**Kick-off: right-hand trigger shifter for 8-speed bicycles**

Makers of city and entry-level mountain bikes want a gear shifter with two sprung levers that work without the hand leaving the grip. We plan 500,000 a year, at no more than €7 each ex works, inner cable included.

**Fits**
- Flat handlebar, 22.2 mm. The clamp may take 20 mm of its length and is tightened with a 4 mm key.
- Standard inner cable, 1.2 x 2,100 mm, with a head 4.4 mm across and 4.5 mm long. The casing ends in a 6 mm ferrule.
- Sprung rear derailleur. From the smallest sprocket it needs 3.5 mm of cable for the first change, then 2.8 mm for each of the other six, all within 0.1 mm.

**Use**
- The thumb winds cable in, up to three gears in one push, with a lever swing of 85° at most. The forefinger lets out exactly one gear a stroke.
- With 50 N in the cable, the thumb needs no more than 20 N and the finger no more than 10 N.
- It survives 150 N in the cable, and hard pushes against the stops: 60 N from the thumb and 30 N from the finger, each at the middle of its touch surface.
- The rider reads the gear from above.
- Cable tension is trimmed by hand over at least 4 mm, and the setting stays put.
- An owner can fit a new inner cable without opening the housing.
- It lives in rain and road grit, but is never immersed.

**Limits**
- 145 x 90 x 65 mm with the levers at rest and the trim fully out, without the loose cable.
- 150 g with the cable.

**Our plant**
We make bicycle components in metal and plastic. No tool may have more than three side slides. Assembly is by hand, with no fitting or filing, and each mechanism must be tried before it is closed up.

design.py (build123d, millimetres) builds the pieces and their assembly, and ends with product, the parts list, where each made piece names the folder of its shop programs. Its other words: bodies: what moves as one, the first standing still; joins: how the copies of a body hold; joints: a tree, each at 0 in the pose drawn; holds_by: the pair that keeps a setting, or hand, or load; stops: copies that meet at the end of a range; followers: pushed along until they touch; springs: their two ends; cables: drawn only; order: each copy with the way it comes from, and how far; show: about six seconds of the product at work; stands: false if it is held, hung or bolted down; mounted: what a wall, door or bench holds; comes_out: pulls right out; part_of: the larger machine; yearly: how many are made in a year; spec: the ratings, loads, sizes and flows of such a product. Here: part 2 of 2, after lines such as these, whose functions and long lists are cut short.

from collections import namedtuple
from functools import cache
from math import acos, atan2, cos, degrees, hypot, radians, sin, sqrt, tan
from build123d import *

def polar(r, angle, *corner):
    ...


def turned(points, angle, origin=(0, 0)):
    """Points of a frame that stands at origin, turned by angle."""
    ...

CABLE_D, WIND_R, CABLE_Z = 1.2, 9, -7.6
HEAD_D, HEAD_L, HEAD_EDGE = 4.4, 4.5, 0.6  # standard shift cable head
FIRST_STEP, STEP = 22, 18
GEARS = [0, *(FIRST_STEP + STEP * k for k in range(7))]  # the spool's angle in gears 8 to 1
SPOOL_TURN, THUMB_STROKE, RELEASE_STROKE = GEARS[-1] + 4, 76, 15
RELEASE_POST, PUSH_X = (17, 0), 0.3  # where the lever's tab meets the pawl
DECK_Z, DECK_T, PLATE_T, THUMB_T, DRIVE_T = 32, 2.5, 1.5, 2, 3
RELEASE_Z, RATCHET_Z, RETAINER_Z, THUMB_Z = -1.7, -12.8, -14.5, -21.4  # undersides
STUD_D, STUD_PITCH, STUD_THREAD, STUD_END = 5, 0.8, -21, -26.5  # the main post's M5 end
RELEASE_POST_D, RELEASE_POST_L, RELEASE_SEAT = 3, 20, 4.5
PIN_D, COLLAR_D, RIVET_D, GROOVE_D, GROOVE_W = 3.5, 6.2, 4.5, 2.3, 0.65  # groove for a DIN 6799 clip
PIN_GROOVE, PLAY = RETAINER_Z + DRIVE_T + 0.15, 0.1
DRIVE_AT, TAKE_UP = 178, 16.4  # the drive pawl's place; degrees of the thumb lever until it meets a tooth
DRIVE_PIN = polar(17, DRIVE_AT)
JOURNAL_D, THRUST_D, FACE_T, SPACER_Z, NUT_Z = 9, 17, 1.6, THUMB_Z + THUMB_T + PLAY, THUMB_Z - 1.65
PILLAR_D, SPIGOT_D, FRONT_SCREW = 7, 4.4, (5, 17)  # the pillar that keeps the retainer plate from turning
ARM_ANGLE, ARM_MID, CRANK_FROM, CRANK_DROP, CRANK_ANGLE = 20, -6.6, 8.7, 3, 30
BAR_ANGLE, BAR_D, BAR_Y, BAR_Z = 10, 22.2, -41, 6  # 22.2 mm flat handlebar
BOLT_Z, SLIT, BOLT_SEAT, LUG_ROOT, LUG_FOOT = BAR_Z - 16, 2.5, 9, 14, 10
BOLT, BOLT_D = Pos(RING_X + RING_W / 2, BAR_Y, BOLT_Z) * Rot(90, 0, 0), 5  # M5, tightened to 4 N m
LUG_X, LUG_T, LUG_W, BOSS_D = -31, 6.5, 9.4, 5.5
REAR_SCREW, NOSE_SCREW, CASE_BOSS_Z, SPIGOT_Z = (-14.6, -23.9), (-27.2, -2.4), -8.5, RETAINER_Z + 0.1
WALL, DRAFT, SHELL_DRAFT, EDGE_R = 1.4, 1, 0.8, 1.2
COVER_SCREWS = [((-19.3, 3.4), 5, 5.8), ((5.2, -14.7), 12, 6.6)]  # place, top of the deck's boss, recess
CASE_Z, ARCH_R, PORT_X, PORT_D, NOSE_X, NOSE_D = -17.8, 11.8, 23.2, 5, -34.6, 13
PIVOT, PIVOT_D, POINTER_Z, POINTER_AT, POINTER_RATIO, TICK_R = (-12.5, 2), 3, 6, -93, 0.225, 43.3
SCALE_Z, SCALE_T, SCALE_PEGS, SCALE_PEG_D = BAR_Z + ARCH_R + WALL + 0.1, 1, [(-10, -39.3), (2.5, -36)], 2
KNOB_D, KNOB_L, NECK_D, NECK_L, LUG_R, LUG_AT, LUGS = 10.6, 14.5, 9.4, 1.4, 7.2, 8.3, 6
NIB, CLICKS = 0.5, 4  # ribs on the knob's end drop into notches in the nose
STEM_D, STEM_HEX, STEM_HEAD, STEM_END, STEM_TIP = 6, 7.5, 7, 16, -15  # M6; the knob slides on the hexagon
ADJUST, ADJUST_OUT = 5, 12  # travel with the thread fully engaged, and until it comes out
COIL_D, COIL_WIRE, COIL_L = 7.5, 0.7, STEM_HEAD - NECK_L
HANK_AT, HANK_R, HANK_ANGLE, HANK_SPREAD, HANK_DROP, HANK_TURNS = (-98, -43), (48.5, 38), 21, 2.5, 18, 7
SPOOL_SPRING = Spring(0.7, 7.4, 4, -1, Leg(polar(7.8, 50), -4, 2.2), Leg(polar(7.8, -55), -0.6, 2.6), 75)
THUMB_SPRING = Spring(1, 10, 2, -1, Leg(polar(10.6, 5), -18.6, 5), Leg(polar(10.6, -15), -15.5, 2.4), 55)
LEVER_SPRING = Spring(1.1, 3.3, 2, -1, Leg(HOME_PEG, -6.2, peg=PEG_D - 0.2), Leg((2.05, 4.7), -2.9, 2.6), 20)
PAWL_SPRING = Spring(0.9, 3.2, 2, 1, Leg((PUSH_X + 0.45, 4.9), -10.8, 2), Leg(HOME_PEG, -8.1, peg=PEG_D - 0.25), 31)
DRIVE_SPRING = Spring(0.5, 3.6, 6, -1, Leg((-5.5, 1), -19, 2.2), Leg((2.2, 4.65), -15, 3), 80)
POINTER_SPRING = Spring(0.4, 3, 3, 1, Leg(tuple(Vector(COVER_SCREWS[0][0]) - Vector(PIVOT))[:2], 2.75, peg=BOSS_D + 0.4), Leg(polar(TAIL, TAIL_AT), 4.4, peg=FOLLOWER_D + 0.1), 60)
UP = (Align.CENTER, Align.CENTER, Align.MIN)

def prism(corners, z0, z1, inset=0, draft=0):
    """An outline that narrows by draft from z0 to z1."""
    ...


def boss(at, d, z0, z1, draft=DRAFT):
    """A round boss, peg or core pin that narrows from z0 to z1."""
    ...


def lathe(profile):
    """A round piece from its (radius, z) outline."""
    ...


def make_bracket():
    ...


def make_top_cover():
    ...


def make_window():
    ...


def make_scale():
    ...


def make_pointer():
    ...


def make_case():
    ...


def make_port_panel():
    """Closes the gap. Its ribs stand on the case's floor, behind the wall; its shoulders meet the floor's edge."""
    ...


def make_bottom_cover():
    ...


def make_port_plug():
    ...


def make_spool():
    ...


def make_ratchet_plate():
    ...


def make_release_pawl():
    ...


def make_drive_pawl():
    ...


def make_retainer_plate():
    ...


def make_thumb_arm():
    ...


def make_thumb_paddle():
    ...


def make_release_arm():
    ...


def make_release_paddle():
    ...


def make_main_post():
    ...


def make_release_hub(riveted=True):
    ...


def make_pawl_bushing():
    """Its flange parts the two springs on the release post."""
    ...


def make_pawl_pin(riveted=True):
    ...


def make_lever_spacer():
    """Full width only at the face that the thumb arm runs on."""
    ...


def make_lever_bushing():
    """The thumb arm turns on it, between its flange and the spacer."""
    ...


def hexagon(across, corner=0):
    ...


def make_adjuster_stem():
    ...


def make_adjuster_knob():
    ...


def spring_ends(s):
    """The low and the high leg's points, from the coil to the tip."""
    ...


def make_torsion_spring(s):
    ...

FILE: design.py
def make_tube(outer, bore, length):
    return lathe([(bore / 2, 0), (outer / 2, 0), (outer / 2, length), (bore / 2, length)])

def make_screw(d, length, head, high, key=0):
    """A pan head with a cross recess, or a head with a socket for this key."""
    with BuildPart() as part:
        Cylinder(head / 2, high, align=UP)
        fillet(part.edges().sort_by(Axis.Z)[-1], 0.4 if high >= d else 0.6 * high)
        with BuildSketch(Plane.XY.offset(high)):
            if key:
                RegularPolygon(key / 2, 6, major_radius=False)
            else:
                Rectangle(0.55 * head, 0.7)
                Rectangle(0.7, 0.55 * head)
        extrude(amount=-0.55 * high, mode=Mode.SUBTRACT)
        add(boss((0, 0), d, 0, -length, 0))
    return part.part


def make_nut(d, across, high):
    return prism(hexagon(across), 0, high) - boss((0, 0), d, 0, high, 0)


def make_cable_head():
    r, bore = HEAD_D / 2, CABLE_D / 2
    return lathe([(bore, 0), (r - HEAD_EDGE, 0), (r, HEAD_EDGE), (r, HEAD_L), (bore, HEAD_L)])


def make_clip():
    with BuildPart() as part:
        with BuildSketch():
            Circle(3)
            Circle(GROOVE_D / 2, mode=Mode.SUBTRACT)
            Polygon((0, -0.95), (3, -1.3), (3, 1.3), (0, 0.95), align=None, mode=Mode.SUBTRACT)
        extrude(amount=0.6)
    return part.part


if __name__ == "__main__":
    deck = Pos(0, 0, DECK_Z)
    release = deck * Pos(RELEASE_POST)
    drive = deck * Pos(DRIVE_PIN) * Rot(0, 0, DRIVE_AT)
    adjuster = deck * Pos(NOSE_X, -WIND_R, CABLE_Z) * Rot(0, -90, 0)
    below = Rot(180, 0, 0)
    screw = make_screw(2.5, 6, 5, 2.1)
    assembly = Compound(children=[
        deck * make_bracket(),  # Bracket-1
        deck * make_top_cover(),  # Top cover-1
        deck * make_window(),  # Window-1
        deck * Pos(0, 0, SCALE_Z) * make_scale(),  # Scale-1
        deck * Pos(PIVOT) * Rot(0, 0, POINTER_AT) * make_pointer(),  # Pointer-1
        deck * make_case(),  # Case-1
        deck * make_port_panel(),  # Port panel-1
        deck * make_bottom_cover(),  # Bottom cover-1
        deck * Pos(PORT_X - 0.1, -WIND_R, CABLE_Z) * Rot(0, 90, 0) * make_port_plug(),  # Port plug-1
        deck * make_main_post(),  # Main post-1
        release * boss((0, 0), RELEASE_POST_D, RELEASE_SEAT, RELEASE_SEAT - RELEASE_POST_L, 0),  # Release post-1
        release * make_release_hub(),  # Release hub-1
        release * make_pawl_bushing(),  # Pawl bushing-1
        deck * make_spool(),  # Spool-1
        deck * Pos(0, 0, RATCHET_Z) * make_ratchet_plate(),  # Ratchet plate-1
        release * Pos(0, 0, RATCHET_Z) * make_release_pawl(),  # Release pawl-1
        deck * Pos(0, 0, RETAINER_Z) * make_retainer_plate(),  # Retainer plate-1
        release * Pos(0, 0, RELEASE_Z) * make_release_arm(),  # Release arm-1

        release * Pos(0, 0, RELEASE_Z - CRANK_DROP + PLATE_T / 2) * Rot(0, 0, ARM_ANGLE) * make_release_paddle(),  # Release paddle-1
        deck * Pos(0, 0, SPACER_Z) * make_lever_spacer(),  # Lever spacer-1
        deck * make_lever_bushing(),  # Lever bushing-1
        deck * Pos(0, 0, THUMB_Z) * make_thumb_arm(),  # Thumb arm-1
        deck * Pos(0, 0, THUMB_Z + THUMB_T / 2) * make_thumb_paddle(),  # Thumb paddle-1
        drive * make_pawl_pin(),  # Pawl pin-1
        drive * Pos(0, 0, RETAINER_Z + 0.05) * make_drive_pawl(),  # Drive pawl-1
        adjuster * make_adjuster_stem(),  # Adjuster stem-1
        adjuster * make_adjuster_knob(),  # Adjuster knob-1
        adjuster * Pos(0, 0, STEM_HEAD - COIL_L) * make_tube(COIL_D, COIL_D - 2 * COIL_WIRE, COIL_L),  # Adjuster spring-1
        deck * make_torsion_spring(SPOOL_SPRING),  # Spool spring-1
        deck * make_torsion_spring(THUMB_SPRING),  # Thumb spring-1
        release * make_torsion_spring(LEVER_SPRING),  # Release lever spring-1
        release * make_torsion_spring(PAWL_SPRING),  # Release pawl spring-1
        drive * make_torsion_spring(DRIVE_SPRING),  # Drive pawl spring-1
        deck * Pos(PIVOT) * make_torsion_spring(POINTER_SPRING),  # Pointer spring-1
        deck * Pos(-HEAD_L / 2, -WIND_R, CABLE_Z) * Rot(0, 90, 0) * make_cable_head(),  # Cable head-1
        *[deck * Pos(*at, top + WALL) * screw for at, top, _ in COVER_SCREWS],  # Screw
        deck * Pos(*FRONT_SCREW, RETAINER_Z - WALL) * below * screw,  # Screw-3
        deck * Pos(*NOSE_SCREW, CASE_Z - WALL) * below * screw,  # Screw-4
        deck * Pos(*REAR_SCREW, CASE_Z - WALL) * below * make_screw(2.5, 16, 5, 2.1),  # Long screw-1
        deck * Pos(0, 0, NUT_Z - 2.5) * make_nut(STUD_D, 8, 2.5),  # Centre nut-1
        deck * Rot(0, 0, BAR_ANGLE) * BOLT * Pos(0, 0, BOLT_SEAT) * make_screw(BOLT_D, 20, 8.5, 5, 4),  # Clamp bolt-1
        drive * Pos(0, 0, PIN_GROOVE) * Rot(0, 0, 180) * make_clip(),  # Clip-1
    ])


def spot(at, z):
    return [at[0], at[1], DECK_Z + z]


def made(folder, material, finish, **more):
    return {"folder": folder, "material": material, "finish": finish, **more}


def thread(male, d, pitch, start, end):
    return {"male": male, "d": d, "pitch": pitch, "from": start, "to": end}

def torsion(copy, s, low_body, high_body, origin=(0, 0), angle=0):
    low, high = (turned([tuple(leg[-1])], angle, origin)[0] for leg in spring_ends(s))
    return {"copy": copy, "from": [low_body, spot(low, low[2])], "to": [high_body, spot(high, high[2])]}


def hinge(name, body, at, limits, on="frame", **more):
    return {"name": name, "type": "hinge", "on": on, "moves": body, "at": spot(at, 0), "axis": [0, 0, 1], "range": limits, **more}


def put(*copies, way=(0, 0, -1), travel=45):
    return {"put": list(copies), "from": list(way), "travel": travel}


def cable_coil():
    points = []
    for k in range(HANK_TURNS * 6 + 1):
        a, grow = radians(90 + 60 * k), HANK_SPREAD * sin(0.9 * k - 0.5)
        at = turned([((HANK_R[0] + grow) * cos(a), (HANK_R[1] + grow) * sin(a))], HANK_ANGLE, HANK_AT)[0]
        heading = turned([(-HANK_R[0] * sin(a), HANK_R[1] * cos(a), HANK_DROP * cos(a) / 2)], HANK_ANGLE)[0]
        points.append(["frame", spot(at, CABLE_Z - HANK_DROP * (1 - sin(a)) / 2 - 0.1 * k), heading])
    return points


def thumb_stroke(a, b):
    """The thumb takes up the pawl's play, winds a little past gear b and lets go."""
    end = TAKE_UP + STEP * (b - a)
    return [({"thumb": end - GEARS[b] + GEARS[a]}, 0.25), ({"thumb": end + 2, "wind": GEARS[b] + 2}, 1), ({"thumb": end, "wind": GEARS[b]}, 0.1), ({"thumb": 0}, 0.5)]


def release_stroke(a):
    """The spool falls onto the catch jaw, and on to the next tooth as the lever returns."""
    return [({"release": -5, "wind": GEARS[a] + 1.3}, 0.15), ({"release": -10, "wind": GEARS[a] + 0.6}, 0.15), ({"release": -RELEASE_STROKE, "wind": GEARS[a] - 7}, 0.15),
            ({"release": -7, "wind": GEARS[a] - 8}, 0.25), ({"release": -4, "wind": GEARS[a] - 9.4}, 0.1), ({"release": 0, "wind": GEARS[a - 1]}, 0.2)]


ABOVE, LEFT, RIGHT = (0, 0, 1), (-1, 0, 0), (1, 0, 0)
WIRE, CASE_STEEL, HEADED, PLATE_STEEL = "stainless spring steel 301", "case-hardening steel 16MnCr5", "cold-heading steel C10C", "steel C45"
product = {
    "name": "8-speed bicycle trigger shifter",
    "yearly": 500000,
    "pieces": {
        "Bracket": made("bracket", "aluminium A380", "black paint", threads=[thread(False, STEM_D, 1, [LUG_X, -WIND_R, CABLE_Z], [LUG_X + LUG_T, -WIND_R, CABLE_Z])]),
        "Top cover": made("top_cover", "ABS", "black plastic"),
        "Window": made("window", "PC", "#1c222c clear"),
        "Scale": made("scale", "ABS", "grey plastic"),
        "Pointer": made("pointer", "acetal (POM)", "dark red plastic"),
        "Case": made("case", "ABS", "black plastic"),
        "Port panel": made("port_panel", "ABS", "black plastic"),
        "Bottom cover": made("bottom_cover", "ABS", "black plastic"),
        "Port plug": made("port_plug", "rubber EPDM", "black rubber"),
        "Main post": made("main_post", HEADED, "zinc steel", threads=[thread(True, STUD_D, STUD_PITCH, [0, 0, STUD_END], [0, 0, STUD_THREAD])]),
        "Release hub": made("release_hub", HEADED, "zinc steel", set=True),
        "Pawl bushing": made("pawl_bushing", "acetal (POM)", "white plastic"),
        "Spool": made("spool", "acetal (POM)", "white plastic"),
        "Ratchet plate": made("ratchet_plate", CASE_STEEL, "zinc steel"),
        "Release pawl": made("release_pawl", CASE_STEEL, "zinc steel"),
        "Retainer plate": made("retainer_plate", PLATE_STEEL, "zinc steel"),
        "Release arm": made("release_arm", PLATE_STEEL, "black paint"),
        "Release paddle": made("release_paddle", "PA6-GF30", "black plastic"),
        "Lever spacer": made("lever_spacer", "sintered steel", "blackened steel"),
        "Lever bushing": made("lever_bushing", "sintered steel", "blackened steel"),
        "Thumb arm": made("thumb_arm", PLATE_STEEL, "black paint"),
        "Thumb paddle": made("thumb_paddle", "PA6-GF30", "black plastic"),
        "Pawl pin": made("pawl_pin", HEADED, "zinc steel", set=True),
        "Drive pawl": made("drive_pawl", "sintered steel", "blackened steel"),
        "Adjuster stem": made("adjuster_stem", "aluminium 6061", "black paint", threads=[thread(True, STEM_D, 1, [0, 0, STEM_TIP], [0, 0, STEM_HEAD - 1])]),  # black anodised
        "Adjuster knob": made("adjuster_knob", "PA6", "black plastic"),
        "Adjuster spring": made("adjuster_spring", WIRE, "stainless steel"),
        **{name: made(name.lower().replace(" ", "_"), WIRE, "stainless steel", flexible=True)
           for name in ("Spool spring", "Thumb spring", "Release lever spring", "Release pawl spring", "Drive pawl spring", "Pointer spring")},
        "Cable head": {"bought": "shift cable 1.2 x 2100 with 4.4 zinc head", "material": "zinc", "finish": "zinc steel"},  # the cable's pull keeps it in its seat
        "Release post": {"bought": "ISO 8734 dowel pin 3 m6 x 20, hardened stainless C1", "material": "stainless steel 420", "finish": "stainless steel"},
        # The screws are black zinc plated, and the nut is set with thread-lock
        **{name: {"bought": f"DIN 7500 C thread-forming screw M2.5 x {length}", "material": "steel", "finish": "blackened steel", "threads": [thread(True, 2.5, -0.45, [0, 0, 0], [0, 0, -length])]}
           for name, length in (("Screw", 6), ("Long screw", 16))},
        "Centre nut": {"bought": "ISO4035 M5", "finish": "zinc steel"},
        "Clamp bolt": {"bought": "ISO4762 M5x20", "finish": "blackened steel"},
        "Clip": {"bought": "DIN6799 2.3"},
    },
    "bodies": {
        "frame": ["Bracket-1"],
        "spool": ["Spool-1", "Ratchet plate-1", "Cable head-1"],
        "thumb lever": ["Thumb arm-1", "Thumb paddle-1", "Pawl pin-1", "Clip-1", "Drive pawl spring-1"],
        "drive pawl": ["Drive pawl-1"],
        "release lever": ["Release arm-1", "Release paddle-1", "Release hub-1"],
        "release pawl": ["Release pawl-1"],
        "pointer": ["Pointer-1"],
        "adjuster": ["Adjuster stem-1"],
        "knob": ["Adjuster knob-1"],
    },
    "joins": [["Main post-1", "Bracket-1", "press"], ["Release post-1", "Bracket-1", "press"], ["Port plug-1", "Port panel-1", "snap"],
              ["Thumb paddle-1", "Thumb arm-1", "overmould"], ["Release paddle-1", "Release arm-1", "overmould"],
              ["Pawl pin-1", "Thumb arm-1", "stake"], ["Release hub-1", "Release arm-1", "stake"]],
    "joints": [
        hinge("wind", "spool", (0, 0), [0, SPOOL_TURN], holds_by=["Release pawl-1", "Ratchet plate-1"]),
        hinge("thumb", "thumb lever", (0, 0), [0, THUMB_STROKE]),
        hinge("drive", "drive pawl", DRIVE_PIN, [-1, 16], on="thumb lever"),
        hinge("release", "release lever", RELEASE_POST, [-RELEASE_STROKE, 0]),
        hinge("rock", "release pawl", RELEASE_POST, [-RELEASE_STROKE - 1, 1]),
        hinge("point", "pointer", PIVOT, [0, POINTER_RATIO * SPOOL_TURN]),
        {"name": "adjust", "type": "screw", "on": "frame", "moves": "adjuster", "at": spot((NOSE_X, -WIND_R), CABLE_Z), "axis": LEFT, "pitch": 1, "range": [0, 360 * ADJUST_OUT], "comes_out": True,
         "holds_by": ["Adjuster knob-1", "Case-1"]},
        {"name": "click", "type": "slide", "on": "adjuster", "moves": "knob", "at": spot((NOSE_X, -WIND_R), CABLE_Z), "axis": RIGHT, "range": [-NIB - 0.1, ADJUST_OUT], "comes_out": True},
    ],
    "stops": [{"joint": "wind", "at": 0, "between": ["Spool-1", "Bracket-1"]}, {"joint": "wind", "at": SPOOL_TURN, "between": ["Spool-1", "Bracket-1"]},
              {"joint": "thumb", "at": 0, "between": ["Thumb arm-1", "Retainer plate-1"]}, {"joint": "thumb", "at": THUMB_STROKE, "between": ["Thumb arm-1", "Retainer plate-1"]},
              {"joint": "release", "at": 0, "between": ["Release arm-1", "Bracket-1"]}, {"joint": "release", "at": -RELEASE_STROKE, "between": ["Release arm-1", "Bracket-1"]},
              {"joint": "adjust", "at": 0, "between": ["Adjuster stem-1", "Bracket-1"]}],
    "followers": [{"joint": "drive", "between": ["Drive pawl-1", "Ratchet plate-1", "Retainer plate-1"], "toward": 1},
                  {"joint": "rock", "between": ["Release pawl-1", "Ratchet plate-1", "Release arm-1"], "toward": 1, "runs_on": STEP},  # an anchor with two jaws: it rocks on from where it stands
                  {"joint": "click", "between": ["Adjuster knob-1", "Case-1"], "toward": 1},
                  {"joint": "point", "between": ["Pointer-1", "Spool-1"], "toward": -1}],
    "springs": [torsion("Spool spring-1", SPOOL_SPRING, "spool", "frame"), torsion("Thumb spring-1", THUMB_SPRING, "thumb lever", "frame"),
                torsion("Release lever spring-1", LEVER_SPRING, "frame", "release lever", RELEASE_POST), torsion("Release pawl spring-1", PAWL_SPRING, "release pawl", "frame", RELEASE_POST),
                torsion("Drive pawl spring-1", DRIVE_SPRING, "thumb lever", "drive pawl", DRIVE_PIN, DRIVE_AT), torsion("Pointer spring-1", POINTER_SPRING, "frame", "pointer", PIVOT),
                {"copy": "Adjuster spring-1", "from": ["knob", spot((NOSE_X - NECK_L, -WIND_R), CABLE_Z)], "to": ["adjuster", spot((NOSE_X - STEM_HEAD, -WIND_R), CABLE_Z)]}],
    "cables": [{"d": CABLE_D, "finish": "stainless steel", "through": [["spool", spot((-HEAD_L / 2, -WIND_R), CABLE_Z), LEFT], ["frame", spot((-8, -WIND_R), CABLE_Z), LEFT],
                                                                       ["frame", spot((NOSE_X - STEM_END - ADJUST, -WIND_R), CABLE_Z), LEFT], *cable_coil()]}],
    # Paddles are moulded in place, and each torsion spring is wound up as its piece goes on
    # Posts, pawls, teeth and springs get a plastic-safe grease as they go in; with the nut tight the mechanism is tried in the open, before any cover is on.
    "order": [
        {"group": "release lever", "steps": [{"put": ["Release arm-1"]}, put("Release paddle-1", way=RIGHT), put("Release hub-1")]},
        {"group": "thumb lever", "steps": [{"put": ["Thumb arm-1"]}, put("Thumb paddle-1", way=RIGHT), put("Pawl pin-1", way=ABOVE), put("Drive pawl spring-1", way=ABOVE),
                                           put("Drive pawl-1", way=ABOVE), put("Clip-1", way=polar(1, DRIVE_AT, 0), travel=10), put("Lever bushing-1")]},
        {"group": "adjuster", "steps": [{"put": ["Adjuster stem-1"]}, put("Adjuster spring-1", way=RIGHT), put("Adjuster knob-1", way=RIGHT)]},
        {"put": ["Bracket-1"]}, put("Main post-1", way=ABOVE), put("Release post-1"), put("@release lever"), put("Release lever spring-1"), put("Pawl bushing-1"), put("Release pawl spring-1"),
        put("Spool spring-1"), put("Spool-1"), put("Ratchet plate-1"), put("Release pawl-1"), put("Retainer plate-1"),
        put("Lever spacer-1"), put("Thumb spring-1"), put("@thumb lever"), put("Centre nut-1"),
        {"put": ["Port panel-1"], "path": [[0, 0, -0.5], [3, 0, 0], [0, 50, 0]]}, put("Case-1", travel=60), put("Screw-3"), put("Bottom cover-1"), put("Screw-4", "Long screw-1"),
        put("Scale-1", "Pointer spring-1", way=ABOVE), put("Pointer-1", way=ABOVE), put("Window-1", way=ABOVE), put("Top cover-1", way=ABOVE), put("Screw-1", "Screw-2", way=ABOVE),
        put("@adjuster", way=LEFT), put("Clamp bolt-1", way=polar(1, BAR_ANGLE - 90, 0)), put("Cable head-1", way=RIGHT, travel=90), put("Port plug-1", way=RIGHT, travel=50),
    ],
    "show": [{"move": move, "seconds": seconds} for move, seconds in [*thumb_stroke(0, 3), *thumb_stroke(3, 6), *release_stroke(6), *release_stroke(5)]],
    # The cable's tension in a hard shift, and a hard push of thumb and finger against their stops
    "spec": {"size": [125, 80, 58], "grams": 134, "loads": [{"on": "Cable head-1", "newtons": 150, "way": LEFT}, {"joint": "thumb", "newtons": 60}, {"joint": "release", "newtons": 30}]},
    "stands": False, "mounted": ["Bracket-1"], "part_of": "bicycle",
}
